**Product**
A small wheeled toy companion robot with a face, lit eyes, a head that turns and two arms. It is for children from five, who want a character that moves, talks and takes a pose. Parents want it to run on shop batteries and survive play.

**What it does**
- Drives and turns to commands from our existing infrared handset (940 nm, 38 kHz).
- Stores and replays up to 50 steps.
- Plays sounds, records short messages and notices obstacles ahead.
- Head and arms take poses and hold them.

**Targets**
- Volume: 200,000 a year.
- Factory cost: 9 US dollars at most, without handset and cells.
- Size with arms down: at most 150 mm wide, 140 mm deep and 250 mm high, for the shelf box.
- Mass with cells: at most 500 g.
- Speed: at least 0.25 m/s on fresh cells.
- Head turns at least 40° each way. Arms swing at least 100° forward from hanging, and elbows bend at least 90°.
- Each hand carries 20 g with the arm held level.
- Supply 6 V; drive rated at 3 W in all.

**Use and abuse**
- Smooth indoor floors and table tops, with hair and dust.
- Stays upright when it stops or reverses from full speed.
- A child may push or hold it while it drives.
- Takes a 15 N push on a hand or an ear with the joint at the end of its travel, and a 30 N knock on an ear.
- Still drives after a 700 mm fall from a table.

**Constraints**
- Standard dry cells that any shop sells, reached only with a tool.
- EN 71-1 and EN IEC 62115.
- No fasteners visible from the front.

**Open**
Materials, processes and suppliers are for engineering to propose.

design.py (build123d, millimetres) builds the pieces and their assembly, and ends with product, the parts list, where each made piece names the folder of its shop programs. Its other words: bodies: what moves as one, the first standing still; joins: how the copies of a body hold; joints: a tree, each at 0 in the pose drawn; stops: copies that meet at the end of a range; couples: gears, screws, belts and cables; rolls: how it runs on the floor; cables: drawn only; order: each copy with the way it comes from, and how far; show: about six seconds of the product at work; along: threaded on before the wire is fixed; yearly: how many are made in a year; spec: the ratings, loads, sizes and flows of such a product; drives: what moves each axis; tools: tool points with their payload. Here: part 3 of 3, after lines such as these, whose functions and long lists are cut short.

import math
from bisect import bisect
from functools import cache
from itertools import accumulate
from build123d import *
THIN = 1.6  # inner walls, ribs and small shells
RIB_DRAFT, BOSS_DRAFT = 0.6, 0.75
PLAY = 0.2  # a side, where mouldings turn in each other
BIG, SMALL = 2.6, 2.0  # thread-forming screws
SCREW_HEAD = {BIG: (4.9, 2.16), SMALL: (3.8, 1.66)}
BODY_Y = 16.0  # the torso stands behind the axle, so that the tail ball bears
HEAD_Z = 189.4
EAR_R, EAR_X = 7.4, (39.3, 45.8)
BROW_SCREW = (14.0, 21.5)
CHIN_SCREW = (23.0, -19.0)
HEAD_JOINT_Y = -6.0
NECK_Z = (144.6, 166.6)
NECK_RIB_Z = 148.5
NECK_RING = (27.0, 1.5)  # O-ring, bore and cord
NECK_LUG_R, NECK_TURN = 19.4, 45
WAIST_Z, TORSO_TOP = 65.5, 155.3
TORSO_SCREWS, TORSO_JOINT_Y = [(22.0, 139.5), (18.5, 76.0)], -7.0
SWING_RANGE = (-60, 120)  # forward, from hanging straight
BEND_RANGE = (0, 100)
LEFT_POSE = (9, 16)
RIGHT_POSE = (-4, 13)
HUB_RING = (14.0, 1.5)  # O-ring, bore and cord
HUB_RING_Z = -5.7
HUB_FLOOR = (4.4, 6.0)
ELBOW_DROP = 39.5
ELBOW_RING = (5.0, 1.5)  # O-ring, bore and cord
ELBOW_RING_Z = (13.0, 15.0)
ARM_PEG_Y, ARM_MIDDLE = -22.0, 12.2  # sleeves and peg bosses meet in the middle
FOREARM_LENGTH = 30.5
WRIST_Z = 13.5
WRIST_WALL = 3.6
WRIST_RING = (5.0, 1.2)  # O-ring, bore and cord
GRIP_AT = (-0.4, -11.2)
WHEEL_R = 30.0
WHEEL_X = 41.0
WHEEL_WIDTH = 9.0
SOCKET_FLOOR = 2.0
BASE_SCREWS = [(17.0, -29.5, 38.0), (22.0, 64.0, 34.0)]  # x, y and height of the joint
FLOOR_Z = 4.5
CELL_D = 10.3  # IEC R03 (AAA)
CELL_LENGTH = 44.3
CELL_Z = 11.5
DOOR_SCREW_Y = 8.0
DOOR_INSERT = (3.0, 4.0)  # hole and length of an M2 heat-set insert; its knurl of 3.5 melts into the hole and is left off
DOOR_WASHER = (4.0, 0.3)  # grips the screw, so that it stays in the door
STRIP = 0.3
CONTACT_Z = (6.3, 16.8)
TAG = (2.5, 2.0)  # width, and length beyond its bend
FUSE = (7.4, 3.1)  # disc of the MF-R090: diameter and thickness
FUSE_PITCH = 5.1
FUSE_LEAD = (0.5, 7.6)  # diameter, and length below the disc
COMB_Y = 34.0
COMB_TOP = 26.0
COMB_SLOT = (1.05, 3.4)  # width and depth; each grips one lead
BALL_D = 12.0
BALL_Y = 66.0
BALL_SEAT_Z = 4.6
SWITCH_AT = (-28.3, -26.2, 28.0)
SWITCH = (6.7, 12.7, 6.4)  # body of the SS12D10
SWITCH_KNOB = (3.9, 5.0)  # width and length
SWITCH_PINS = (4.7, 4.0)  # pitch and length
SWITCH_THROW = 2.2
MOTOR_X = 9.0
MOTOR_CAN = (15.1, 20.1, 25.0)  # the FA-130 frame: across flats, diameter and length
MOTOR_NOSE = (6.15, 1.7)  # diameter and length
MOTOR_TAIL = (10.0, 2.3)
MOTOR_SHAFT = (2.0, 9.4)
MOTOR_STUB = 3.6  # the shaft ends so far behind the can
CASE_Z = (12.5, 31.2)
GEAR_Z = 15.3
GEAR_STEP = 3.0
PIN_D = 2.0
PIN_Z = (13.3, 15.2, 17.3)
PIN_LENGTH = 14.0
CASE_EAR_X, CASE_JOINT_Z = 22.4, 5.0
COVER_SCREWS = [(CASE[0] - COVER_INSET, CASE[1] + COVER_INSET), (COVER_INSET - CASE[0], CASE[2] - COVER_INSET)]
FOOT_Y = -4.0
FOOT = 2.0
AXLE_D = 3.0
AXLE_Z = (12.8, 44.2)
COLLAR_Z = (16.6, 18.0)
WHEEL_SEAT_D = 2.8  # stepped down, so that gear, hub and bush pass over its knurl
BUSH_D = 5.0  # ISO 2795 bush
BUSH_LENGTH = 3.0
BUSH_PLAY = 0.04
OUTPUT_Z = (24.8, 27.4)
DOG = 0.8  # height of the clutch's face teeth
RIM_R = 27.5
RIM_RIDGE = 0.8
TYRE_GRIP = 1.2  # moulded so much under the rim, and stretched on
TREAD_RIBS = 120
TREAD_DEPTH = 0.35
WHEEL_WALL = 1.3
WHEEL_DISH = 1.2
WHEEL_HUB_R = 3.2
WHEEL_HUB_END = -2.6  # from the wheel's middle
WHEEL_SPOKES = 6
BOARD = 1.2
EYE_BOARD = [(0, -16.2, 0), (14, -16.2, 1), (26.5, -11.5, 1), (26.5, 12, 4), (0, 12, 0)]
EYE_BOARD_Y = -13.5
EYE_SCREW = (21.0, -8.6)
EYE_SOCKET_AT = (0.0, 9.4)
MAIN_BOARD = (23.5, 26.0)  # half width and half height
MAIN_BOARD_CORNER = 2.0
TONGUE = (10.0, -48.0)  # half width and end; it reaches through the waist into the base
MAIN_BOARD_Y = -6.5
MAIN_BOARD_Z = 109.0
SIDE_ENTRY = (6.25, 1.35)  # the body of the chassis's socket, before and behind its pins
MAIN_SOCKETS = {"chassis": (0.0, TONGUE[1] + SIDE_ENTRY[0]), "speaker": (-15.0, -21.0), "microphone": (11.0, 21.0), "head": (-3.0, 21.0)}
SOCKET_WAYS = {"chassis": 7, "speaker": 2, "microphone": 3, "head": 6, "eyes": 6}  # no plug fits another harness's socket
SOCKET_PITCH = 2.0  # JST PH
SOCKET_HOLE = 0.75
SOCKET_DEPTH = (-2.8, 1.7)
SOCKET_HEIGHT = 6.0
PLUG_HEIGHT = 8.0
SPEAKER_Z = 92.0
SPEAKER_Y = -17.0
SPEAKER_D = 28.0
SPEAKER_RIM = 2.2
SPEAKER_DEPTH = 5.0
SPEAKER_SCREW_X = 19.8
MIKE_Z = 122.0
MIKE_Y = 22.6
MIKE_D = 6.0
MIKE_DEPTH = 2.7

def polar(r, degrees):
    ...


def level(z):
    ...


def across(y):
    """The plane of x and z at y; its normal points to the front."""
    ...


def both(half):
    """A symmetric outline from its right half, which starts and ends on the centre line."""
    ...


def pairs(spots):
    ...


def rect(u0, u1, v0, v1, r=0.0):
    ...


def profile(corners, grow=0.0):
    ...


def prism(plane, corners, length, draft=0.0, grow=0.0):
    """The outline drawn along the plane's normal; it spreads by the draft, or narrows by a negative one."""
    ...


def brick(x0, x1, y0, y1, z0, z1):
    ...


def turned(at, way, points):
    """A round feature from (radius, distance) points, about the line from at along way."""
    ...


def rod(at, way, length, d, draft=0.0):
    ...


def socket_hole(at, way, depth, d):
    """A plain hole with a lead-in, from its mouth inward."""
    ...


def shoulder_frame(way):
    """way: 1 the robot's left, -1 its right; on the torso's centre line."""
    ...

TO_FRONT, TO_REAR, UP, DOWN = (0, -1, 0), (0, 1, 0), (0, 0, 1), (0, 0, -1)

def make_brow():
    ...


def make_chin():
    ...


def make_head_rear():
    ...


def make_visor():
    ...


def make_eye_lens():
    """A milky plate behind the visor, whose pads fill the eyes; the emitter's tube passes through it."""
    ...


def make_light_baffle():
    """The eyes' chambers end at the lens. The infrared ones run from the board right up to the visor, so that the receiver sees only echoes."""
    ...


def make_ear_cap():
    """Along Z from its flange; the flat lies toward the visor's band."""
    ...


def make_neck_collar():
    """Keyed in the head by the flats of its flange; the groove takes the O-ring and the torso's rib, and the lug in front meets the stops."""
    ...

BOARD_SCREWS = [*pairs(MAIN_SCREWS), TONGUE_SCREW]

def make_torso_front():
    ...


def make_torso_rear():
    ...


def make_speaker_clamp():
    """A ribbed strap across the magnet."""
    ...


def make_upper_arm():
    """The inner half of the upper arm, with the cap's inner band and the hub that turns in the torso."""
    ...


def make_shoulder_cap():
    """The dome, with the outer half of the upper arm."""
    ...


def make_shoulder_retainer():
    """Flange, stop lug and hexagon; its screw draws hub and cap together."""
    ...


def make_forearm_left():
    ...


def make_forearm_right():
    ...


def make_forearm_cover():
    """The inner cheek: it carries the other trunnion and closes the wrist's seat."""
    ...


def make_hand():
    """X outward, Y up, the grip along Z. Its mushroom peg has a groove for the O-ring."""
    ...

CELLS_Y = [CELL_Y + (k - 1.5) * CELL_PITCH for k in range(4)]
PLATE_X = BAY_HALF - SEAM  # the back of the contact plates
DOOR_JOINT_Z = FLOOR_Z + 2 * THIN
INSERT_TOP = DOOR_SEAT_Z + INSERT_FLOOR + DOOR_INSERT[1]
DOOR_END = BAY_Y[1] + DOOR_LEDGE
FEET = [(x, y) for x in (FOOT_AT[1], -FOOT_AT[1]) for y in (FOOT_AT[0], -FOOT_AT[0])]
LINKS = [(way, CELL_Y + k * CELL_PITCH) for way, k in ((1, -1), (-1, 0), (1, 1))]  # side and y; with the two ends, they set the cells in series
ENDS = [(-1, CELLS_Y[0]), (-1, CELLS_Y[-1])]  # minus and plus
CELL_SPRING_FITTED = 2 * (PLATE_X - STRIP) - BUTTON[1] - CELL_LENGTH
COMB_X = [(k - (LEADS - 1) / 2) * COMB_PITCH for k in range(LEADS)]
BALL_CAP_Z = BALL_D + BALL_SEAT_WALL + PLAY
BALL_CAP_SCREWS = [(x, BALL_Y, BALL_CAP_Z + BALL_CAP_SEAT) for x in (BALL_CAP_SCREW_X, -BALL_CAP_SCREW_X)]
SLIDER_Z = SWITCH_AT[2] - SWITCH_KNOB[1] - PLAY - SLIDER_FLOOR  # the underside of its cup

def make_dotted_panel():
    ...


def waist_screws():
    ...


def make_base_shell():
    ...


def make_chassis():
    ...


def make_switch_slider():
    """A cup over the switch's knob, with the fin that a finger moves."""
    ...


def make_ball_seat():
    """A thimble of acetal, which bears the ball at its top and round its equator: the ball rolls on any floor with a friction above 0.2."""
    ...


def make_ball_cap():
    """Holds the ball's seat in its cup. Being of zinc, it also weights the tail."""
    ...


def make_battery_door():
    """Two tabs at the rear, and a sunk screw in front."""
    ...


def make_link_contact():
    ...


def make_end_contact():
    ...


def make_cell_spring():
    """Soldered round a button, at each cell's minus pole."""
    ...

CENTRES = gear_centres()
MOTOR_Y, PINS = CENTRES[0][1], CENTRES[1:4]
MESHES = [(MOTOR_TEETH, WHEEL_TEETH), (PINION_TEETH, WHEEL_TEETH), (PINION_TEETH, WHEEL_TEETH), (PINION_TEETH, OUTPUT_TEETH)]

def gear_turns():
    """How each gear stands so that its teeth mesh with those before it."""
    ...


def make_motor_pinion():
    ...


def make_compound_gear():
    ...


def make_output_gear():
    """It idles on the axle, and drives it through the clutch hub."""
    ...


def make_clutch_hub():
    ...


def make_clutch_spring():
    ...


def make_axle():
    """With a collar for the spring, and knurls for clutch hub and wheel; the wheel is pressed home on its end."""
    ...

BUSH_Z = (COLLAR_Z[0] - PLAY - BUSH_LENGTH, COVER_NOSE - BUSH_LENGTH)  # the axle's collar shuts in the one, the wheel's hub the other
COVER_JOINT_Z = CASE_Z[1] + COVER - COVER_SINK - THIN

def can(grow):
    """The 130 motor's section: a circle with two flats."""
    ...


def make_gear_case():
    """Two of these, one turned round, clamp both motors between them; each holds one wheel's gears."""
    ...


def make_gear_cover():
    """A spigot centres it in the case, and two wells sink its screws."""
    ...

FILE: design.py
def make_wheel():
    """A dished disc with spokes behind it; the ridge on its rim holds the tyre."""
    half, rim, back = WHEEL_WIDTH / 2, RIM_R, WHEEL_WIDTH / 2 - WHEEL_WALL
    with BuildPart() as wheel:
        with BuildSketch(Plane.XZ):
            add(profile([(0, WHEEL_HUB_END, 0), (WHEEL_HUB_R, WHEEL_HUB_END, 0), (WHEEL_HUB_R + 0.15, back, 0.5), (8, back, 0), (9.3, back - WHEEL_DISH, 0),
                         (22.2, back - WHEEL_DISH, 0), (23.5, back, 0),
                         (rim - WHEEL_WALL - 0.1, back, 0.5), (rim - WHEEL_WALL + 0.1, -half, 0), (rim - 0.08, -half, 0), (rim, -1.6, 0), (rim + RIM_RIDGE, -0.8, 0),
                         (rim + RIM_RIDGE, 0.8, 0), (rim, 1.6, 0),
                         (rim - 0.08, half, 0.5), (22.8, half, 0.8), (21.5, half - WHEEL_DISH, 0.8), (10, half - WHEEL_DISH, 0.8), (8.7, half, 0.8), (0, half, 0)]))
        revolve(axis=Axis.Z)
        spoke = prism(level(-2), rect(WHEEL_HUB_R - 0.6, rim - 1, -0.5, 0.5), back + 2 + 0.2, RIB_DRAFT)
        add([Rot(0, 0, 360 * k / WHEEL_SPOKES) * spoke for k in range(WHEEL_SPOKES)])
        add(socket_hole((0, 0, WHEEL_HUB_END), UP, AXLE_Z[1] - WHEEL_X - WHEEL_HUB_END, WHEEL_SEAT_D - 0.04), mode=Mode.SUBTRACT)
    return wheel.part


def make_tyre():
    half, rim, step = WHEEL_WIDTH / 2, RIM_R - TYRE_GRIP / 2, 360 / TREAD_RIBS
    with BuildPart() as tyre:
        with BuildSketch():
            Polygon(*[polar(WHEEL_R - deep, (k + part) * step) for k in range(TREAD_RIBS) for part, deep in ((-0.28, 0), (0.28, 0), (0.5, TREAD_DEPTH))], align=None)
        extrude(amount=half, both=True)
        add(turned((0, 0, 0), UP, [(0, -half), (rim - 0.08, -half), (rim, -1.6), (rim + RIM_RIDGE, -0.8), (rim + RIM_RIDGE, 0.8), (rim, 1.6), (rim - 0.08, half),
                                   (0, half)]), mode=Mode.SUBTRACT)
    return tyre.part


# ---- Boards: the parts stand on the face at Z = BOARD


def socket_pins(ways, at):
    return [(at[0] + (k - (ways - 1) / 2) * SOCKET_PITCH, at[1]) for k in range(ways)]


def main_outline():
    (half, high), (neck, end), r = MAIN_BOARD, TONGUE, MAIN_BOARD_CORNER
    return both([(0, end, 0), (neck, end, 1), (neck, -high, 1), (half, -high, r), (half, high, r), (0, high, 0)])

def make_eye_board():
    with BuildPart() as board:
        with BuildSketch():
            add(profile(both(EYE_BOARD)))
            with Locations(pairs([EYE_SCREW])):
                Circle(SMALL / 2 + 0.1, mode=Mode.SUBTRACT)
            with Locations(socket_pins(SOCKET_WAYS["eyes"], EYE_SOCKET_AT)):
                Circle(SOCKET_HOLE / 2, mode=Mode.SUBTRACT)
        extrude(amount=BOARD)
    return board.part


def make_main_board():
    with BuildPart() as board:
        with BuildSketch():
            add(profile(main_outline()))
            with Locations(BOARD_SCREWS):
                Circle(SMALL / 2 + 0.1, mode=Mode.SUBTRACT)
            with Locations([pin for name, at in MAIN_SOCKETS.items() for pin in socket_pins(SOCKET_WAYS[name], at)]):
                Circle(SOCKET_HOLE / 2, mode=Mode.SUBTRACT)
        extrude(amount=BOARD)
    return board.part


# ---- Bought parts


def socket_mouth(ways, grow):
    half = (ways - 1) * SOCKET_PITCH / 2 + 1.45 + grow
    return [brick(-half, half, SOCKET_DEPTH[0] + 0.5 - grow, SOCKET_DEPTH[1] - 0.5 + grow, 1.5, SOCKET_HEIGHT), brick(-0.5, 0.5, 1, SOCKET_DEPTH[1], 2.5, SOCKET_HEIGHT)]


def make_socket(ways, side_entry=False):
    """Its mouth opens along Z. With side entry it lies on the board, and its pins are bent toward -Y."""
    half = (ways - 1) * SOCKET_PITCH / 2 + 1.95
    with BuildPart() as socket:
        add(brick(-half, half, *SOCKET_DEPTH, SOCKET_HEIGHT - sum(SIDE_ENTRY) if side_entry else 0, SOCKET_HEIGHT))
        add(socket_mouth(ways, 0), mode=Mode.SUBTRACT)
        with BuildSketch(Plane((0, SOCKET_DEPTH[0], SOCKET_HEIGHT - SIDE_ENTRY[0]), x_dir=(1, 0, 0), z_dir=TO_REAR) if side_entry else Plane.XY):
            with Locations(socket_pins(ways, (0, 0))):
                Circle(0.33)
        extrude(amount=-BOARD - 1.4)
    return socket.part


def make_plug(ways):
    half = (ways - 1) * SOCKET_PITCH / 2 + 1.9
    with BuildPart() as plug:
        add(socket_mouth(ways, 0.01))
        add(brick(-half, half, *SOCKET_DEPTH, SOCKET_HEIGHT, PLUG_HEIGHT))
    return plug.part


MOTOR_TAGS = [(x, MOTOR_CAN[1] / 2 + 1.5, 4.2 - MOTOR_CAN[2]) for x in (-2.5, 2.5)]


def make_motor():
    """Along Z from its front face, with two solder tags on top of the end bell."""
    with BuildPart() as motor:
        with BuildSketch():
            add(can(0))
        extrude(amount=-MOTOR_CAN[2])
        add([rod((0, 0, 0), UP, MOTOR_NOSE[1], MOTOR_NOSE[0]), rod((0, 0, -MOTOR_CAN[2]), DOWN, MOTOR_TAIL[1], MOTOR_TAIL[0])])
        add([brick(x - 0.8, x + 0.8, y - 3, y, z - 0.15, z + 0.15) for x, y, z in MOTOR_TAGS])
        add([rod((0, 0, MOTOR_NOSE[1]), DOWN, MOTOR_NOSE[1] + MOTOR_CAN[2] + MOTOR_TAIL[1], MOTOR_SHAFT[0] + 0.04), rod((0, 0, -2), DOWN, 16, 13)], mode=Mode.SUBTRACT)
    return motor.part


def make_motor_rotor():
    with BuildPart() as rotor:
        add([rod((0, 0, MOTOR_SHAFT[1]), DOWN, MOTOR_SHAFT[1] + MOTOR_CAN[2] + MOTOR_STUB, MOTOR_SHAFT[0]), rod((0, 0, -2.1), DOWN, 15.8, 12.4)])
    return rotor.part


def make_switch():
    wide, long, high = SWITCH
    with BuildPart() as switch:
        Box(wide, long, high, align=(Align.CENTER, Align.CENTER, Align.MIN))
        add([brick(-0.6, 0.6, k * SWITCH_PINS[0] - 0.3, k * SWITCH_PINS[0] + 0.3, high, high + SWITCH_PINS[1]) for k in (-1, 0, 1)])
        half = SWITCH_KNOB[0] / 2 + 0.03
        add([brick(-half, half, -half - SWITCH_THROW / 2, half + SWITCH_THROW / 2, 0, 1), brick(-half - 0.5, half + 0.5, -half - SWITCH_THROW / 2 - 0.5,
            half + SWITCH_THROW / 2 + 0.5, 0.5, 2.5)], mode=Mode.SUBTRACT)
    return switch.part


def make_switch_knob():
    half = SWITCH_KNOB[0] / 2
    with BuildPart() as knob:
        add([brick(-half, half, -half, half, -SWITCH_KNOB[1], 1), brick(-half - 0.5, half + 0.5, -half - 0.5, half + 0.5, 0.52, 2.48)])
    return knob.part


def make_fuse():
    """Its first lead ends in a soldered foot at the origin; the second is cut short for the wire."""
    (d, thick), (wire, long) = FUSE, FUSE_LEAD
    with BuildPart() as fuse:
        add(rod((FUSE_PITCH / 2, -thick / 2, long + d / 2), TO_REAR, thick, d))
        fillet(fuse.edges().filter_by(GeomType.CIRCLE), 1)
        add([rod((x, 0, long + d / 2), DOWN, long + d / 2 - z, wire) for x, z in ((0, 0), (FUSE_PITCH, long / 2))] + [brick(-1.2, 0.4, -1.1, 1.1, 0, wire)])
    return fuse.part


SPEAKER_TAGS = [(x, -9.5, 3.6) for x in (-3, 3)]


def make_speaker():
    r = SPEAKER_D / 2
    with BuildPart() as speaker:
        with BuildSketch(Plane.XZ):
            Polygon((0, 0.8), (4, 1.4), (r - 1.5, 0.4), (r - 1.5, 0), (r, 0), (r, SPEAKER_RIM), (7, SPEAKER_RIM + 1), (7, SPEAKER_DEPTH), (0, SPEAKER_DEPTH), align=None)
        revolve(axis=Axis.Z)
        add([brick(x - 1.2, x + 1.2, y - 1.2, y + 1.2, 2, z) for x, y, z in SPEAKER_TAGS])
    return speaker.part


def make_microphone():
    with BuildPart() as microphone:
        Cylinder(MIKE_D / 2, MIKE_DEPTH, align=(Align.CENTER, Align.CENTER, Align.MIN))
    return microphone.part


def make_cell():
    with BuildPart() as cell:
        Cylinder(CELL_D / 2, CELL_LENGTH - 1.2, align=(Align.CENTER, Align.CENTER, Align.MIN))
        chamfer(cell.edges().filter_by(GeomType.CIRCLE), 0.4)
        Cylinder(1.85, CELL_LENGTH, align=(Align.CENTER, Align.CENTER, Align.MIN))
    return cell.part


@cache
def make_screw(d, length):
    head, high = SCREW_HEAD[d]
    with BuildPart() as screw:
        with BuildSketch(Plane.XZ):
            Polygon((0, -length), (0.1 * d, -length), (d / 2, 0.8 * d - length), (d / 2, 0), (head / 2, 0), (head / 2, 0.58 * high), (head / 3, high), (0, high),
                    align=None)
        revolve(axis=Axis.Z)
        with BuildSketch(level(high)):  # cross recess
            Rectangle(d, d / 4)
            Rectangle(d / 4, d)
        extrude(amount=-high / 2, mode=Mode.SUBTRACT)
    return screw.part


def make_door_screw():
    """ISO 7045 M2 x 6."""
    with BuildPart() as screw:
        with BuildSketch(Plane.XZ):
            Polygon((0, -6), (0.75, -6), (1, -5.75), (1, 0), (2, 0), (2, 0.7), (1.2, 1.6), (0, 1.6), align=None)
        revolve(axis=Axis.Z)
        with BuildSketch(level(1.6)):  # cross recess
            Rectangle(2, 0.5)
            Rectangle(0.5, 2)
        extrude(amount=-0.8, mode=Mode.SUBTRACT)
    return screw.part


def make_door_ring(d, length):
    """The insert or the washer on the door's screw, from Z = 0 downward."""
    with BuildPart() as ring:
        Cylinder(d / 2, length, align=(Align.CENTER, Align.CENTER, Align.MAX))
        Hole(SMALL / 2)
    return ring.part


def make_o_ring(inside, cord):
    with BuildPart() as ring:
        Torus((inside + cord) / 2, cord / 2)
    return ring.part


def make_gear_pin():
    with BuildPart() as pin:
        Cylinder(PIN_D / 2, PIN_LENGTH, align=(Align.CENTER, Align.CENTER, Align.MIN))
        chamfer(pin.edges().filter_by(GeomType.CIRCLE), 0.2)
    return pin.part


def make_axle_bush():
    with BuildPart() as bush:
        Cylinder(BUSH_D / 2, BUSH_LENGTH, align=(Align.CENTER, Align.CENTER, Align.MIN))
        Hole((AXLE_D + BUSH_PLAY) / 2)
        chamfer(bush.edges().filter_by(GeomType.CIRCLE), 0.15)
    return bush.part


def make_tail_ball():
    with BuildPart() as ball:
        Sphere(BALL_D / 2)
    return ball.part


# ---- Where the copies stand

SIDES = (("left", 1, LEFT_POSE), ("right", -1, RIGHT_POSE))
TORSO, HEAD = Pos(0, BODY_Y, 0), Pos(0, BODY_Y, HEAD_Z)
EYE_BOARD_AT = HEAD * across(EYE_BOARD_Y + BOARD).location
MAIN_BOARD_AT = TORSO * Plane((0, MAIN_BOARD_Y, MAIN_BOARD_Z), x_dir=(-1, 0, 0), z_dir=TO_REAR).location
SPEAKER_AT = TORSO * Plane((0, SPEAKER_Y, SPEAKER_Z), x_dir=(-1, 0, 0), z_dir=TO_REAR).location
SOCKETS_AT = {name: MAIN_BOARD_AT * Pos(*at, BOARD) for name, at in MAIN_SOCKETS.items()} | {"eyes": EYE_BOARD_AT * Pos(*EYE_SOCKET_AT) * Rot(0, 180, 0)}
SOCKETS_AT["chassis"] *= Pos(0, SOCKET_HEIGHT - SIDE_ENTRY[0], -SOCKET_DEPTH[0]) * Rot(90, 0, 0)  # its mouth looks down into the base
AXLES = [Pos(0, 0, WHEEL_R) * Rot(0, 0, 90 - 90 * way) * Plane.YZ.location for _, way, _ in SIDES]
UPPER_ARMS = [TORSO * shoulder_frame(way) * Rot(0, 0, -way * pose[0]) for _, way, pose in SIDES]
FOREARMS = [arm * Pos(0, -ELBOW_DROP) * Rot(0, 0, -way * pose[1]) for arm, (_, way, pose) in zip(UPPER_ARMS, SIDES)]
HANDS = [forearm * Pos(0, -FOREARM_LENGTH - PLAY, WRIST_Z) * Rot(0, -90, 0) for forearm in FOREARMS]
TURNS = gear_turns()
POLES = [((-1) ** k, y) for k, y in enumerate(CELLS_Y)]  # the side of each cell's plus pole, and its y
TAG_X, TAG_Z = -PLATE_X - STRIP - TAG[1] / 2, CONTACT_Z[1] + 2 * STRIP
FUSE_AT = Pos(TAG_X + 0.5, CELLS_Y[-1], TAG_Z)
SWITCH_OFF = Pos(SWITCH_AT[0], SWITCH_AT[1] - SWITCH_THROW / 2)


def facing(at, way):
    return Plane(at, z_dir=way).location


def contact_at(way, y):
    return Plane((way * PLATE_X, y, CONTACT_Z[0]), x_dir=(0, -way, 0), z_dir=(-way, 0, 0)).location


if __name__ == "__main__":
    big, long, small = make_screw(BIG, 10), make_screw(BIG, 12), make_screw(SMALL, 8)
    ear, upper, cap, retainer, cover, hand = make_ear_cap(), make_upper_arm(), make_shoulder_cap(), make_shoulder_retainer(), make_forearm_cover(), make_hand()
    case, lid, pin = make_gear_case(), make_gear_cover(), make_gear_pin()
    pinion, gear, output, hub = make_motor_pinion(), make_compound_gear(), make_output_gear(), make_clutch_hub()
    motor, rotor, axle, spring, wheel, tyre = make_motor(), make_motor_rotor(), make_axle(), make_clutch_spring(), make_wheel(), make_tyre()
    cell, link, end = make_cell(), make_link_contact(), make_end_contact()
    assembly = Compound(children=[
        Pos() * make_chassis(),  # Chassis-1
        Pos() * make_base_shell(),  # Base shell-1
        Pos() * make_dotted_panel(),  # Dotted panel-1
        Pos() * make_battery_door(),  # Battery door-1
        facing((0, DOOR_SCREW_Y, DOOR_JOINT_Z - THIN), DOWN) * make_door_screw(),  # Door screw-1
        facing((0, DOOR_SCREW_Y, DOOR_JOINT_Z), DOWN) * make_door_ring(*DOOR_WASHER),  # Door washer-1
        facing((0, DOOR_SCREW_Y, INSERT_TOP), UP) * make_door_ring(*DOOR_INSERT),  # Door insert-1
        *[facing((way * x, y, z - THIN), DOWN) * big for x, y, z in BASE_SCREWS for way in (1, -1)],  # Base screw
        *[facing((x, y, WAIST_Z - SOCKET_FLOOR), DOWN) * big for x, y in waist_screws()],  # Waist screw
        *[facing((way * (STRIP + CELL_SPRING_FITTED - PLATE_X), y, CELL_Z), (way, 0, 0)) * cell for way, y in POLES],  # Cell
        *[facing((way * (STRIP - PLATE_X), y, CELL_Z), (way, 0, 0)) * make_cell_spring() for way, y in POLES],  # Cell spring
        *[contact_at(way, y) * link for way, y in LINKS],  # Link contact
        *[contact_at(way, y) * end for way, y in ENDS],  # End contact
        FUSE_AT * make_fuse(),  # Fuse-1
        Pos(SWITCH_AT) * make_switch(),  # Switch-1
        SWITCH_OFF * Pos(0, 0, SWITCH_AT[2]) * make_switch_knob(),  # Switch knob-1
        SWITCH_OFF * Pos(0, 0, SLIDER_Z) * make_switch_slider(),  # Switch slider-1
        Pos(0, BALL_Y, BALL_D / 2) * make_tail_ball(),  # Tail ball-1
        Pos(0, BALL_Y, BALL_SEAT_Z) * make_ball_seat(),  # Ball seat-1
        Pos(0, BALL_Y, BALL_CAP_Z) * make_ball_cap(),  # Ball cap-1
        *[Pos(at) * Pos(0, 0, THIN) * small for at in BALL_CAP_SCREWS],  # Cap screw
        *[at * case for at in AXLES],  # Gear case
        *[at * lid for at in AXLES],  # Gear cover
        *[at * Pos(-CASE_EAR_X, MOTOR_Y, CASE_JOINT_Z + THIN) * small for at in AXLES],  # Case screw
        *[at * Pos(*spot, COVER_JOINT_Z + THIN) * small for at in AXLES for spot in COVER_SCREWS],  # Cover screw
        *[Pos(*spot, WHEEL_R + FOOT_Y + FOOT) * small for spot in FEET],  # Foot screw
        *[at * Pos(MOTOR_X, MOTOR_Y, CASE_Z[0]) * motor for at in AXLES],  # Motor
        *[at * Pos(MOTOR_X, MOTOR_Y, CASE_Z[0]) * rotor for at in AXLES],  # Motor rotor
        *[at * Pos(MOTOR_X, MOTOR_Y, GEAR_Z - 0.8) * pinion for at in AXLES],  # Motor pinion
        *[at * Pos(*spot, z) * pin for at in AXLES for spot, z in zip(PINS, PIN_Z)],  # Gear pin
        *[at * Pos(*spot, GEAR_Z + k * GEAR_STEP) * Rot(0, 0, TURNS[k + 1]) * gear for at in AXLES for k, spot in enumerate(PINS)],  # Compound gear
        *[at * Pos(0, 0, z) * make_axle_bush() for at in AXLES for z in BUSH_Z],  # Axle bush
        *[at * axle for at in AXLES],  # Axle
        *[at * Pos(0, 0, COLLAR_Z[1]) * spring for at in AXLES],  # Clutch spring
        *[at * Pos(0, 0, OUTPUT_Z[0]) * Rot(0, 0, TURNS[-1]) * output for at in AXLES],  # Output gear
        *[at * Pos(0, 0, OUTPUT_Z[1] + DOG) * Rot(0, 0, TURNS[-1]) * hub for at in AXLES],  # Clutch hub
        *[at * Pos(0, 0, WHEEL_X) * wheel for at in AXLES],  # Wheel
        *[at * Pos(0, 0, WHEEL_X) * tyre for at in AXLES],  # Tyre
        TORSO * make_torso_front(),  # Torso front-1
        TORSO * make_torso_rear(),  # Torso rear-1
        *[TORSO * facing((x, TORSO_JOINT_Y + THIN, z), TO_REAR) * big for x, z in pairs(TORSO_SCREWS)],  # Torso screw
        SPEAKER_AT * make_speaker(),  # Speaker-1
        SPEAKER_AT * Pos(0, 0, SPEAKER_DEPTH) * make_speaker_clamp(),  # Speaker clamp-1
        *[SPEAKER_AT * Pos(x, 0, SPEAKER_DEPTH + THIN) * small for x in (SPEAKER_SCREW_X, -SPEAKER_SCREW_X)],  # Speaker screw
        TORSO * facing((0, MIKE_Y, MIKE_Z), TO_FRONT) * make_microphone(),  # Microphone-1
        MAIN_BOARD_AT * make_main_board(),  # Main board-1
        *[MAIN_BOARD_AT * Pos(*spot, BOARD) * small for spot in BOARD_SCREWS],  # Board screw
        SOCKETS_AT["speaker"] * make_socket(SOCKET_WAYS["speaker"]),  # Two-way socket-1
        SOCKETS_AT["speaker"] * make_plug(SOCKET_WAYS["speaker"]),  # Two-way plug-1
        SOCKETS_AT["microphone"] * make_socket(SOCKET_WAYS["microphone"]),  # Three-way socket-1
        SOCKETS_AT["microphone"] * make_plug(SOCKET_WAYS["microphone"]),  # Three-way plug-1
        *[SOCKETS_AT[name] * make_socket(SOCKET_WAYS[name]) for name in ("head", "eyes")],  # Six-way socket
        *[SOCKETS_AT[name] * make_plug(SOCKET_WAYS[name]) for name in ("head", "eyes")],  # Six-way plug
        SOCKETS_AT["chassis"] * make_socket(SOCKET_WAYS["chassis"], side_entry=True),  # Seven-way socket-1
        SOCKETS_AT["chassis"] * make_plug(SOCKET_WAYS["chassis"]),  # Seven-way plug-1
        TORSO * make_neck_collar(),  # Neck collar-1
        TORSO * Pos(0, 0, NECK_RIB_Z) * make_o_ring(*NECK_RING),  # Neck ring-1
        HEAD * make_head_rear(),  # Head rear-1
        HEAD * make_brow(),  # Brow-1
        HEAD * make_chin(),  # Chin-1
        HEAD * make_visor(),  # Visor-1
        HEAD * make_eye_lens(),  # Eye lens-1
        HEAD * make_light_baffle(),  # Light baffle-1
        EYE_BOARD_AT * make_eye_board(),  # Eye board-1
        *[HEAD * facing((x, EYE_BOARD_Y + BOARD, z), TO_REAR) * small for x, z in pairs([EYE_SCREW])],  # Eye screw
        *[HEAD * Plane((way * EAR_X[0], 0, 0), x_dir=TO_REAR, z_dir=(way, 0, 0)).location * ear for way in (1, -1)],  # Ear cap
        *[HEAD * facing((x, HEAD_JOINT_Y + THIN, z), TO_REAR) * big for x, z in pairs([BROW_SCREW, CHIN_SCREW])],  # Head screw
        *[at * upper for at in UPPER_ARMS],  # Upper arm
        *[at * cap for at in UPPER_ARMS],  # Shoulder cap
        *[at * Pos(0, 0, HUB_RING_Z) * make_o_ring(*HUB_RING) for at in UPPER_ARMS],  # Shoulder ring
        *[at * Rot(0, 0, 90 - way * (90 - sum(SWING_RANGE) / 2)) * retainer for at, way in zip(UPPER_ARMS, (1, -1))],  # Shoulder retainer
        *[at * facing((0, 0, HUB_FLOOR[0] - THIN), DOWN) * long for at in UPPER_ARMS],  # Shoulder screw
        FOREARMS[0] * make_forearm_left(),  # Forearm left-1
        FOREARMS[1] * make_forearm_right(),  # Forearm right-1
        *[at * cover for at in FOREARMS],  # Forearm cover
        *[at * Pos(0, 0, sum(ELBOW_RING_Z) / 2) * make_o_ring(*ELBOW_RING) for at in FOREARMS],  # Elbow ring
        *[at * facing((0, 0, ELBOW_RING_Z[0] - THIN), DOWN) * small for at in FOREARMS],  # Elbow screw
        *[at * hand for at in HANDS],  # Hand
        *[at * facing((0, PLAY + WRIST_WALL / 2, 0), (0, 1, 0)) * make_o_ring(*WRIST_RING) for at in HANDS],  # Wrist ring
    ])


# ---- The product

WHITE, BLACK = "#f1f1ee plastic", "#141416 plastic"
GEAR_NAMES = ("first gear", "second gear", "third gear")


def point(frame, *at):
    return [round(v, 3) for v in (frame * Pos(*at)).position]


def heading(frame, *way):
    return [round(b - a, 5) for a, b in zip(frame.position, (frame * Pos(*way)).position)]


def copies(name, count, first=1):
    return [f"{name}-{k}" for k in range(first, first + count)]


def made(name, material, finish, **more):
    return {name: {"folder": name.lower().replace(" ", "_"), "material": material, "finish": finish, **more}}


def put(what, way, travel=40, **more):
    return {"put": [what] if isinstance(what, str) else what, "from": list(way), "travel": travel, **more}


def group(name, first, *steps):
    return {"group": name, "steps": [{"put": [first] if isinstance(first, str) else first}, *steps]}


def back(way):
    return [-v for v in way]


PLUGS = (("Two", 2, "B"), ("Three", 3, "B"), ("Six", 6, "B"), ("Seven", 7, "S"))  # B: top entry, S: side entry
MOTOR = "brushed DC motor, FA-130 frame, 6 V 1.5 W, 9000 rpm at 0.7 mN m and 0.25 A, stall 3 mN m at 0.8 A, with knurled shaft and suppression capacitors"
SLIDE_SWITCH = "slide switch SS12D10, 125 V 2 A"
pieces = {
    **{k: v for name in ("Base shell", "Torso front", "Torso rear", "Neck collar", "Head rear", "Brow", "Chin", "Upper arm", "Shoulder cap", "Forearm left",
                         "Forearm right", "Forearm cover", "Hand")
       for k, v in made(name, "ABS", WHITE).items()},
    **{k: v for name in ("Chassis", "Battery door", "Ear cap", "Light baffle", "Speaker clamp", "Switch slider", "Wheel") for k, v in made(name, "ABS", BLACK).items()},
    **{k: v for name in ("Gear case", "Gear cover") for k, v in made(name, "PA6", "#d9d6c8 plastic").items()},
    **made("Shoulder retainer", "PA6-GF30", "#d9d6c8 plastic"),
    **made("Ball cap", "zinc", "zinc"),
    **{k: v for name in ("Motor pinion", "Compound gear", "Output gear", "Clutch hub", "Ball seat") for k, v in made(name, "acetal (POM)", "#f4f1e4 plastic").items()},
    **made("Visor", "PC", "#08080a plastic"),  # a black that passes infrared
    **made("Eye lens", "PC", "#e4e8ea plastic"),
    **made("Dotted panel", "PC", "#b4b6b8 plastic"),
    **made("Tyre", "TPE", "black rubber"),
    **made("Axle", "cold-heading steel 34Cr4", "nickel"),  # hardened and tempered to a yield strength of 900 MPa
    **made("Clutch spring", "spring steel", "steel"),
    **made("Cell spring", "spring steel", "nickel"),
    **made("Link contact", "brass C260", "nickel", set=True),
    **made("End contact", "brass C260", "nickel", set=True),
    **made("Main board", "FR4", "green"),
    **made("Eye board", "FR4", "green"),
    **{name: {"bought": f"TAPPING {BIG}x10"} for name in ("Base screw", "Waist screw", "Torso screw", "Head screw")},
    **{name: {"bought": "TAPPING 2x8"} for name in ("Cap screw", "Case screw", "Cover screw", "Foot screw", "Speaker screw", "Board screw", "Eye screw", "Elbow screw")},
    "Shoulder screw": {"bought": f"TAPPING {BIG}x12"},
    "Door screw": {"bought": "ISO7045 M2x6"},
    "Door insert": {"bought": "INSERT M2x4"},
    "Door washer": {"bought": "self-gripping retaining washer M2, 4 x 0.3", "finish": "#efe9d8 plastic", "material": "PA6", "grams": 0.01},
    "Fuse": {"bought": "resettable fuse MF-R090, 30 V 0.9 A", "finish": "#d9a520 plastic", "material": "PA6", "grams": 0.4},
    **{name: {"bought": f"O-ring {inside:g} x {cord:g}, NBR {grade}", "finish": "black rubber", "material": "rubber NBR", "grams": grams}
       for name, (inside, cord), grade, grams in (("Neck ring", NECK_RING, "50 Shore A, greased with silicone", 0.2),
                                                  ("Shoulder ring", HUB_RING, "60 Shore A, fitted dry", 0.1))},  # its grip alone holds the raised arm
    **{name: {"bought": f"ORING {inside:g}x{cord:g}"} for name, (inside, cord) in (("Elbow ring", ELBOW_RING), ("Wrist ring", WRIST_RING))},
    "Gear pin": {"bought": f"ISO2338 {PIN_D:g}x{PIN_LENGTH:g}"},
    "Axle bush": {"bought": "oil-filled sintered bronze bush 3 x 5 x 3, ISO 2795", "finish": "bronze", "material": "sintered bronze", "grams": 0.25},
    "Tail ball": {"bought": f"BALL {BALL_D:g}"},
    "Cell": {"bought": "CELL AAA", "grams": 11.5},
    "Motor": {"bought": MOTOR, "finish": "zinc steel", "material": "steel", "grams": 12},
    "Motor rotor": {"bought": MOTOR, "finish": "steel", "material": "steel", "grams": 6},
    "Switch": {"bought": SLIDE_SWITCH, "finish": "nickel", "material": "steel", "grams": 1.2},
    "Switch knob": {"bought": SLIDE_SWITCH, "finish": BLACK, "material": "PA6", "grams": 0.2},
    "Speaker": {"bought": "speaker 28 mm, 8 ohm 0.5 W", "finish": "zinc steel", "material": "steel", "grams": 6},
    "Microphone": {"bought": "electret microphone 6 x 2.7, 3 V", "finish": "aluminium", "material": "aluminium", "grams": 0.2},
    **{f"{word}-way socket": {"bought": f"JST PH socket {entry}{ways}B-PH-K, 2 A", "finish": "#efe9d8 plastic", "material": "PA6", "grams": 0.08 * ways}
       for word, ways, entry in PLUGS},
    **{f"{word}-way plug": {"bought": f"JST PH keyed plug PHR-{ways}, 2 A", "finish": "#efe9d8 plastic", "material": "PA6", "grams": 0.06 * ways}
       for word, ways, entry in PLUGS},
}

bodies = {
    "base": ["Chassis-1"],
    "head": ["Neck collar-1", "Neck ring-1", "Head rear-1", "Brow-1", "Chin-1", "Visor-1", "Eye lens-1", "Light baffle-1", "Eye board-1",
             "Six-way socket-2", "Six-way plug-2", *copies("Eye screw", 2), *copies("Ear cap", 2), *copies("Head screw", 4)],
    "tail ball": ["Tail ball-1"],
    "switch knob": ["Switch knob-1", "Switch slider-1"],
}
joints = [
    {"name": "neck", "type": "hinge", "on": "base", "moves": "head", "at": [0, BODY_Y, NECK_RIB_Z], "axis": UP, "range": [-NECK_TURN, NECK_TURN],
     "holds_by": ["Neck ring-1", "Torso front-1"]},
    {"name": "tail ball", "type": "ball", "on": "base", "moves": "tail ball", "at": [0, BALL_Y, BALL_D / 2], "axis": UP, "slack": True},
    {"name": "switch", "type": "slide", "on": "base", "moves": "switch knob", "at": SWITCH_AT, "axis": TO_REAR, "range": [0, SWITCH_THROW],
     "holds_by": ["Switch knob-1", "Switch-1"]},
]
stops = [{"joint": "neck", "at": at, "between": ["Neck collar-1", "Torso rear-1"]} for at in (-NECK_TURN, NECK_TURN)]
stops += [{"joint": "switch", "at": at, "between": ["Switch knob-1", "Switch-1"]} for at in (0, SWITCH_THROW)]
SPRUNG = ["End contact-1", *copies("Link contact", 3)]  # the plates under the cells' springs
BOARD_SOCKETS = [f"{word}-way socket-1" for word, *_ in PLUGS]
joins = [["Dotted panel-1", "Base shell-1", "glue"], ["Microphone-1", "Torso rear-1", "glue"], ["Fuse-1", "End contact-2", "solder"],
         ["Door insert-1", "Chassis-1", "press"],  # melted in from inside, down to a shoulder
         *([spring, plate, "solder"] for spring, plate in zip(copies("Cell spring", 4), SPRUNG)),
         *([plate, "Chassis-1", "stake"] for plate in [*SPRUNG, "End contact-2"]),  # by its bent tag
         *([socket, "Main board-1", "solder"] for socket in BOARD_SOCKETS), ["Six-way socket-2", "Eye board-1", "solder"],
         *([socket.replace("socket", "plug"), socket, "press"] for socket in [*BOARD_SOCKETS, "Six-way socket-2"])]  # a friction lock that a hand undoes
couples, drives, tools, groups, gear_steps, wheel_steps = [], [], [], [], [], []

for k, (side, way, (swing, bend)) in enumerate(SIDES):
    def own(*names):
        return [f"{name}-{k + 1}" for name in names]

    # An arm: three friction joints, each on a squeezed O-ring
    forearm, out = f"Forearm {side}-1", heading(UPPER_ARMS[k], 0, 0, 1)
    bodies |= {f"{side} upper arm": own("Upper arm", "Shoulder cap", "Shoulder ring", "Shoulder retainer", "Shoulder screw"),
               f"{side} forearm": [forearm, *own("Forearm cover", "Elbow ring", "Elbow screw")], f"{side} hand": own("Hand", "Wrist ring")}
    forward, swings, bends = [-way * v for v in out], [end - swing for end in SWING_RANGE], [end - bend for end in BEND_RANGE]
    joints += [
        {"name": f"{side} shoulder", "type": "hinge", "on": "base", "moves": f"{side} upper arm", "at": point(UPPER_ARMS[k], 0, 0, HUB_RING_Z),
         "axis": forward, "range": swings, "holds_by": [*own("Shoulder ring"), "Torso front-1"]},
        {"name": f"{side} elbow", "type": "hinge", "on": f"{side} upper arm", "moves": f"{side} forearm", "at": point(FOREARMS[k], 0, 0, ARM_MIDDLE),
         "axis": forward, "range": bends, "holds_by": own("Elbow ring", "Shoulder cap")},
        {"name": f"{side} wrist", "type": "hinge", "on": f"{side} forearm", "moves": f"{side} hand", "at": point(HANDS[k], 0, 0, 0),
         "axis": heading(HANDS[k], 0, 1, 0), "holds_by": [*own("Wrist ring"), forearm],
         "after": {f"{side} elbow": 60}},  # nothing locks it: only a hand that hangs beside the base has no room for a whole turn
    ]
    stops += [{"joint": f"{side} shoulder", "at": at, "between": [*own("Shoulder retainer"), "Torso rear-1"]} for at in swings]
    stops += [{"joint": f"{side} elbow", "at": at, "between": [forearm, *own("Shoulder cap")]} for at in bends]
    joins += [[*own("Upper arm", "Shoulder cap"), "glue"], [forearm, *own("Forearm cover"), "glue"]]  # solvent cement on peg and seam
    tools.append({"on": own("Hand")[0], "at": point(HANDS[k], *GRIP_AT, 0), "payload_kg": 0.02})
    groups += [
        group(f"{side} hand", own("Hand"), put(own("Wrist ring"), heading(HANDS[k], 0, 1, 0), 8)),
        group(f"{side} forearm", forearm, put(own("Elbow ring"), back(out), 20), put(f"@{side} hand", back(out), 30)),
        group(f"{side} arm", own("Upper arm"), put(own("Shoulder cap"), out, 20),
              *(put([name], back(out), 25) for name in own("Shoulder ring", "Shoulder retainer", "Shoulder screw")),
              put(f"@{side} forearm", out, 30), *(put([name], back(out), 25) for name in own("Forearm cover", "Elbow screw"))),
    ]

    # A wheel: motor, four spur stages, slip clutch and axle
    gears, pins, out = copies("Compound gear", 3, 3 * k + 1), copies("Gear pin", 3, 3 * k + 1), (way, 0, 0)
    train = [f"{side} {name}" for name in ("rotor", *GEAR_NAMES, "wheel")]
    rolling = own("Axle", "Clutch spring", "Output gear", "Clutch hub", "Wheel", "Tyre")
    bodies |= dict(zip(train, [own("Motor rotor", "Motor pinion"), *([gear] for gear in gears), rolling]))
    joints += [{"name": name, "type": "hinge", "on": "base", "moves": name, "at": point(AXLES[k], *centre, GEAR_Z + 5), "axis": [1, 0, 0]}
               for name, centre in zip(train, CENTRES)]
    toothed = [*own("Motor pinion"), *gears, *own("Output gear")]
    couples += [{"follows": train[i], "drive": train[i + 1], "ratio": -MESHES[i][1] / MESHES[i][0], "between": toothed[i:i + 2]} for i in (3, 2, 1, 0)]
    drives.append({"joint": f"{side} wheel", "by": own("Motor", "Motor rotor"), "rated": 0.02, "peak": 0.06, "speed": 560})
    joins += [[*own(a, b), "press"] for a, b in (("Motor pinion", "Motor rotor"), ("Clutch hub", "Axle"), ("Wheel", "Axle"))]  # each on a knurl
    joins.append([*own("Tyre", "Wheel"), "press"])  # stretched over the rim's ridge
    bushes = copies("Axle bush", 2, 2 * k + 1)
    joins += [[bush, seat, "press"] for bush, seat in zip(bushes, own("Gear case", "Gear cover"))]  # each shut in between its seat's floor and the collar or the wheel
    groups += [group(f"{side} motor", own("Motor", "Motor rotor"), put(own("Motor pinion"), out, 15)),
               group(f"{side} gear cover", own("Gear cover"), put(bushes[1], out, 8)),
               group(f"{side} axle", own("Axle"), *(put([name], out, 30) for name in own("Clutch spring", "Output gear", "Clutch hub")))]
    gear_steps += [put(own("Case screw"), out, 30), put(bushes[0], out, 25), put(pins, out, 25), *(put(gear, out, 25) for gear in gears),
                   put(f"@{side} axle", out, 25), put(f"@{side} gear cover", out, 25), put(copies("Cover screw", 2, 2 * k + 1), out, 15)]
    groups.append(group(f"{side} wheel", own("Wheel"), put(own("Tyre"), out, 15)))
    wheel_steps.append(put(f"@{side} wheel", out, 15))

order = [
    *groups,
    group("drive", "Gear case-1", put(["@left motor"], (-1, 0, 0)), put(["@right motor"], (-1, 0, 0)), put("Gear case-2", (-1, 0, 0)), *gear_steps),
    *(group(f"contact {k + 1}", plate, put(f"Cell spring-{k + 1}", (POLES[k][0], 0, 0), 8)) for k, plate in enumerate(SPRUNG)),
    group("chassis", "Chassis-1", put("Door insert-1", UP, 20), *(put(f"@contact {k}", DOWN, 20) for k in range(1, 5)), put("End contact-2", DOWN, 20),
          put("Fuse-1", UP, 15), put("Switch slider-1", UP, 25), put(["Switch-1", "Switch knob-1"], UP, 25),
          put("Tail ball-1", UP, 25), put("Ball seat-1", UP, 25), put("Ball cap-1", UP, 25), put(copies("Cap screw", 2), UP, 25),
          put("@drive", UP), put(copies("Foot screw", 4), UP), *wheel_steps),  # it is wired to its one plug, and tested as a module
    group("eye board", "Eye board-1", put("Six-way socket-2", TO_REAR, 10), put("Six-way plug-2", TO_REAR, 10)),
    group("face", "Visor-1", put("Eye lens-1", TO_REAR), put("Light baffle-1", TO_REAR), put("@eye board", TO_REAR), put(copies("Eye screw", 2), TO_REAR)),
    group("collar", "Neck collar-1", put("Neck ring-1", DOWN, 10)),
    group("head", "Head rear-1", put(copies("Ear cap", 2), TO_FRONT), put("@collar", TO_FRONT), put("@face", TO_FRONT), put("Brow-1", TO_FRONT), put("Chin-1", TO_FRONT),
          put(copies("Head screw", 4), TO_REAR, 45)),
    group("main board", "Main board-1", put(BOARD_SOCKETS, TO_REAR, 10)),
    group("back", "Torso rear-1", put("Microphone-1", TO_FRONT)),
    {"put": ["Torso front-1"]},  # face down in a nest, which also bears head and arms until the back is on
    put("Speaker-1", TO_REAR), put("Speaker clamp-1", TO_REAR), put(copies("Speaker screw", 2), TO_REAR),
    put("@main board", TO_REAR), put(copies("Board screw", len(BOARD_SCREWS)), TO_REAR), put("@head", TO_REAR, 60),
    put(["Two-way plug-1", "Three-way plug-1", "Six-way plug-1"], TO_REAR),
    put("@left arm", TO_REAR), put("@right arm", TO_REAR), put("@back", TO_REAR), put(copies("Torso screw", 4), TO_REAR, 45),
    put("Base shell-1", DOWN), put("Dotted panel-1", (0, -0.7, 0.7), 10), put(copies("Waist screw", 4), DOWN, 60),
    put("Seven-way plug-1", DOWN, 45),  # in the open base, with the chassis beside it on its leads
    put("@chassis", DOWN, 60), put(copies("Base screw", 4), DOWN, 50),
    put(copies("Cell", 4), DOWN, 20),  # each is tipped in against its spring
    put("Door washer-1", DOWN, 15),  # it goes on the screw behind the door, and the three go in together
    {"put": ["Battery door-1"], "turn": {"at": [0, DOOR_END, FLOOR_Z], "axis": [1, 0, 0], "angle": 12}, "path": [[0, -1.8, -0.4], [0, 0, -15]]},
    put("Door screw-1", DOWN, 15),
]


def lead(d, colour, *through):
    return {"d": d, "finish": f"{colour} plastic", "through": [["head" if at[2] > NECK_Z[0] + 10 else "base", list(at), list(way)] for at, way in through]}


def plug_pin(name, k):
    return point(SOCKETS_AT[name], (k - (SOCKET_WAYS[name] - 1) / 2) * SOCKET_PITCH, sum(SOCKET_DEPTH) / 2, PLUG_HEIGHT)

def to_the_comb(slot):
    """From the plug under the waist round a loop in the tail, which lets the chassis lie beside the open base, to its slot in the comb."""
    start, x, z = plug_pin("chassis", CHASSIS_WAYS[slot]), COMB_X[slot], COMB_TOP - COMB_SLOT[1] + 0.7
    return [(start, DOWN), ((start[0], start[1] + 4, start[2] - 4), TO_REAR), ((x, 46, start[2] - 3), TO_REAR), ((x, BALL_Y + 1, 36), DOWN),
            ((x, BALL_Y - 13, z), TO_FRONT), ((x, COMB_Y + 1, z), TO_FRONT), ((x, COMB_Y - 1, z), TO_FRONT)]


def up_from_the_comb(slot):
    return [((COMB_X[slot], COMB_Y - 5.5, 29), UP), ((COMB_X[slot], COMB_Y - 5.5, 40), UP)]


def to_the_motor(k, i):
    """Past the plug's side and over the motors; the inner lead of a pair goes to the nearer tag."""
    slot, way = 2 + 2 * k + i, 2 * k - 1
    far = i != k
    tag = point(AXLES[k] * Pos(MOTOR_X, MOTOR_Y, CASE_Z[0]), *MOTOR_TAGS[i])
    beside_plug = ((way * (10.3 - 1.4 * far), BODY_Y + 3, 51.5 + 1.2 * far), TO_FRONT)
    return [*to_the_comb(slot), *up_from_the_comb(slot), beside_plug, ((tag[0], tag[1] + 3.5, tag[2] + 3.5 + 1.3 * far), TO_FRONT), (tag, DOWN)]


CHASSIS_WAYS = (6, 5, 3, 2, 1, 0)  # for each slot of the comb: minus, plus, left motor, right motor; an empty way lies between plus and the motors
SWITCH_TAGS = [(SWITCH_AT[0], SWITCH_AT[1] + y, SWITCH_AT[2] + SWITCH[2] + SWITCH_PINS[1]) for y in (0, SWITCH_PINS[0])]
FUSE_TAG, MINUS_TAG = point(FUSE_AT, FUSE_PITCH, 0, FUSE_LEAD[1] / 2), (TAG_X, CELLS_Y[0], TAG_Z + 0.4)

# Rails: 6 V from four AAA cells, through a 0.9 A resettable fuse on the plus contact, the slide switch (the only hard stop) and a MOSFET that blocks reversed cells;
#        0.5 A when driving, 0.9 A with both clutches slipping, 1.6 A for an instant as both motors start.
#        3.3 V, 0.1 A, from the main board's low-dropout regulator for controller, sound memory, microphone, eye lamps, infrared emitter and receiver;
#        it still gives 3.0 V when a start on cells of 1.2 V pulls the 6 V rail down to 3.3 V.
# Chassis: supply and both motors come by one seven-way plug (2 A a way) under the waist, on six 26 AWG leads.
# Left and right motor: the two bridges of the DRV8833 (0.5 A each, 2 A peak), a pair of those leads each. No brakes and no encoders.
# Speaker: a push-pull bridge of four MOSFETs, 0.25 W, on a second such regulator (3.3 V, 0.25 A peak), one pair on a two-way plug.
# Microphone: a transistor stage to the controller's converter, one pair on a three-way plug, with a loop that lets the back come off.
# Eye lamps, emitter and receiver: the controller's pins, by six 30 AWG leads through the neck. The arms carry no wires.
cables = [
    lead(1.1, "red", (FUSE_TAG, (0, -1, 0.2)), ((-21, 34, 36), UP), ((-22, 14, 59.5), TO_FRONT), ((-23, -10, 59), TO_FRONT), ((-27.5, -21.5, 48), DOWN),
         (SWITCH_TAGS[1], DOWN)),
    lead(1.1, "black", *to_the_comb(0), ((-11, 28.5, 22.5), (-1, 0, 0)), ((-21.5, 27, 22), (-1, -0.3, 0)), ((TAG_X, 22, 21.5), (0, -1, -0.2)), (MINUS_TAG, DOWN)),
    lead(1.1, "red", *to_the_comb(1), up_from_the_comb(1)[0], ((-14, 28.5, 46), (-0.5, 0, 1)), ((-18, 14, 59), TO_FRONT), ((-20, -10, 59), TO_FRONT),
         ((-25, -23, 50), (-0.4, -0.6, -1)), ((SWITCH_AT[0], SWITCH_AT[1], 42), DOWN), (SWITCH_TAGS[0], DOWN)),
    *(lead(1.1, colour, *to_the_motor(k, i)) for k in (0, 1) for i, colour in enumerate(("yellow", "blue"))),
    *(lead(0.9, "white", (point(SPEAKER_AT, *SPEAKER_TAGS[i]), TO_REAR), ((5 - 1.5 * i, BODY_Y - 10, 81 - 1.2 * i), (1, 0, 0)), ((13.3 - 1.2 * i, BODY_Y - 6, 81 - 1.2 * i), TO_REAR),
           ((13.3 - 1.2 * i, BODY_Y + 6, 81 - 1.2 * i), TO_REAR), ((16 - 2 * i, BODY_Y + 10, 84), UP), (plug_pin("speaker", i), TO_FRONT)) for i in (0, 1)),
    *(lead(0.8, "green", ((1 - 2 * i, BODY_Y + MIKE_Y - MIKE_DEPTH, MIKE_Z), TO_FRONT), ((1 - 2 * i, BODY_Y + 15, 114), DOWN),
           ((-5, BODY_Y + 12, 98 + 2 * i), (-1, -0.4, 0)), ((-12 + 2 * i, BODY_Y + 8, 112), UP), ((-9 - 2 * i, BODY_Y + 7, 126), UP),
           (plug_pin("microphone", i), TO_FRONT)) for i in (0, 1)),
    *(lead(0.8, colour, (plug_pin("head", i), TO_REAR), ((6.7 - 1.5 * i, BODY_Y + 11, 138.5), UP), ((2.5 - i, BODY_Y + 3, 160), (0, -0.1, 1)),
           ((3 - 1.2 * i, BODY_Y + 9, 187), UP), (plug_pin("eyes", i), TO_FRONT)) for i, colour in enumerate(("red", "black", "white", "grey", "orange", "green"))),
]

product = {
    "name": "Wheeled toy companion robot",
    "yearly": 200000,
    "pieces": pieces,
    "bodies": bodies,
    "joins": joins,
    "joints": joints,
    "stops": stops,
    "couples": couples,
    "drives": drives,
    "tools": tools,
    "rolls": {"along": [0, -1, 0], "wheels": [["left wheel", "Tyre-1"], ["right wheel", "Tyre-2"]]},
    "cables": cables,
    "order": order,
    "show": [
        {"light": True, "seconds": 0.5},
        {"move": {"roll": 200, "neck": 35}, "seconds": 1.5},
        {"move": {"left shoulder": 100, "left elbow": 50, "right shoulder": 45, "right elbow": 70, "neck": -35}, "seconds": 1.5},
        {"move": {"left wrist": 90, "right wrist": -90, "neck": 0}, "seconds": 1},
        {"move": {"left wrist": 0, "right wrist": 0, "roll": 80}, "seconds": 0.8},
        {"move": {"roll": 0, "left shoulder": 0, "left elbow": 0, "right shoulder": 0, "right elbow": 0}, "seconds": 1.2},
    ],
    "spec": {
        "size": [131, None, 221],
        "grams": 375,
        "volts": 6,
        "watts": 3,
        # A child's push of 15 N on a hand or an ear, against the joint's stop, and a knock on an ear
        "loads": [{"joint": "left shoulder", "newton_metres": 1.2}, {"joint": "left elbow", "newton_metres": 0.6}, {"joint": "neck", "newton_metres": 0.65},
                  {"on": "Ear cap-1", "newtons": 30, "way": [-1, 0, 0], "at": [EAR_X[1], BODY_Y, HEAD_Z]}],
    },
}
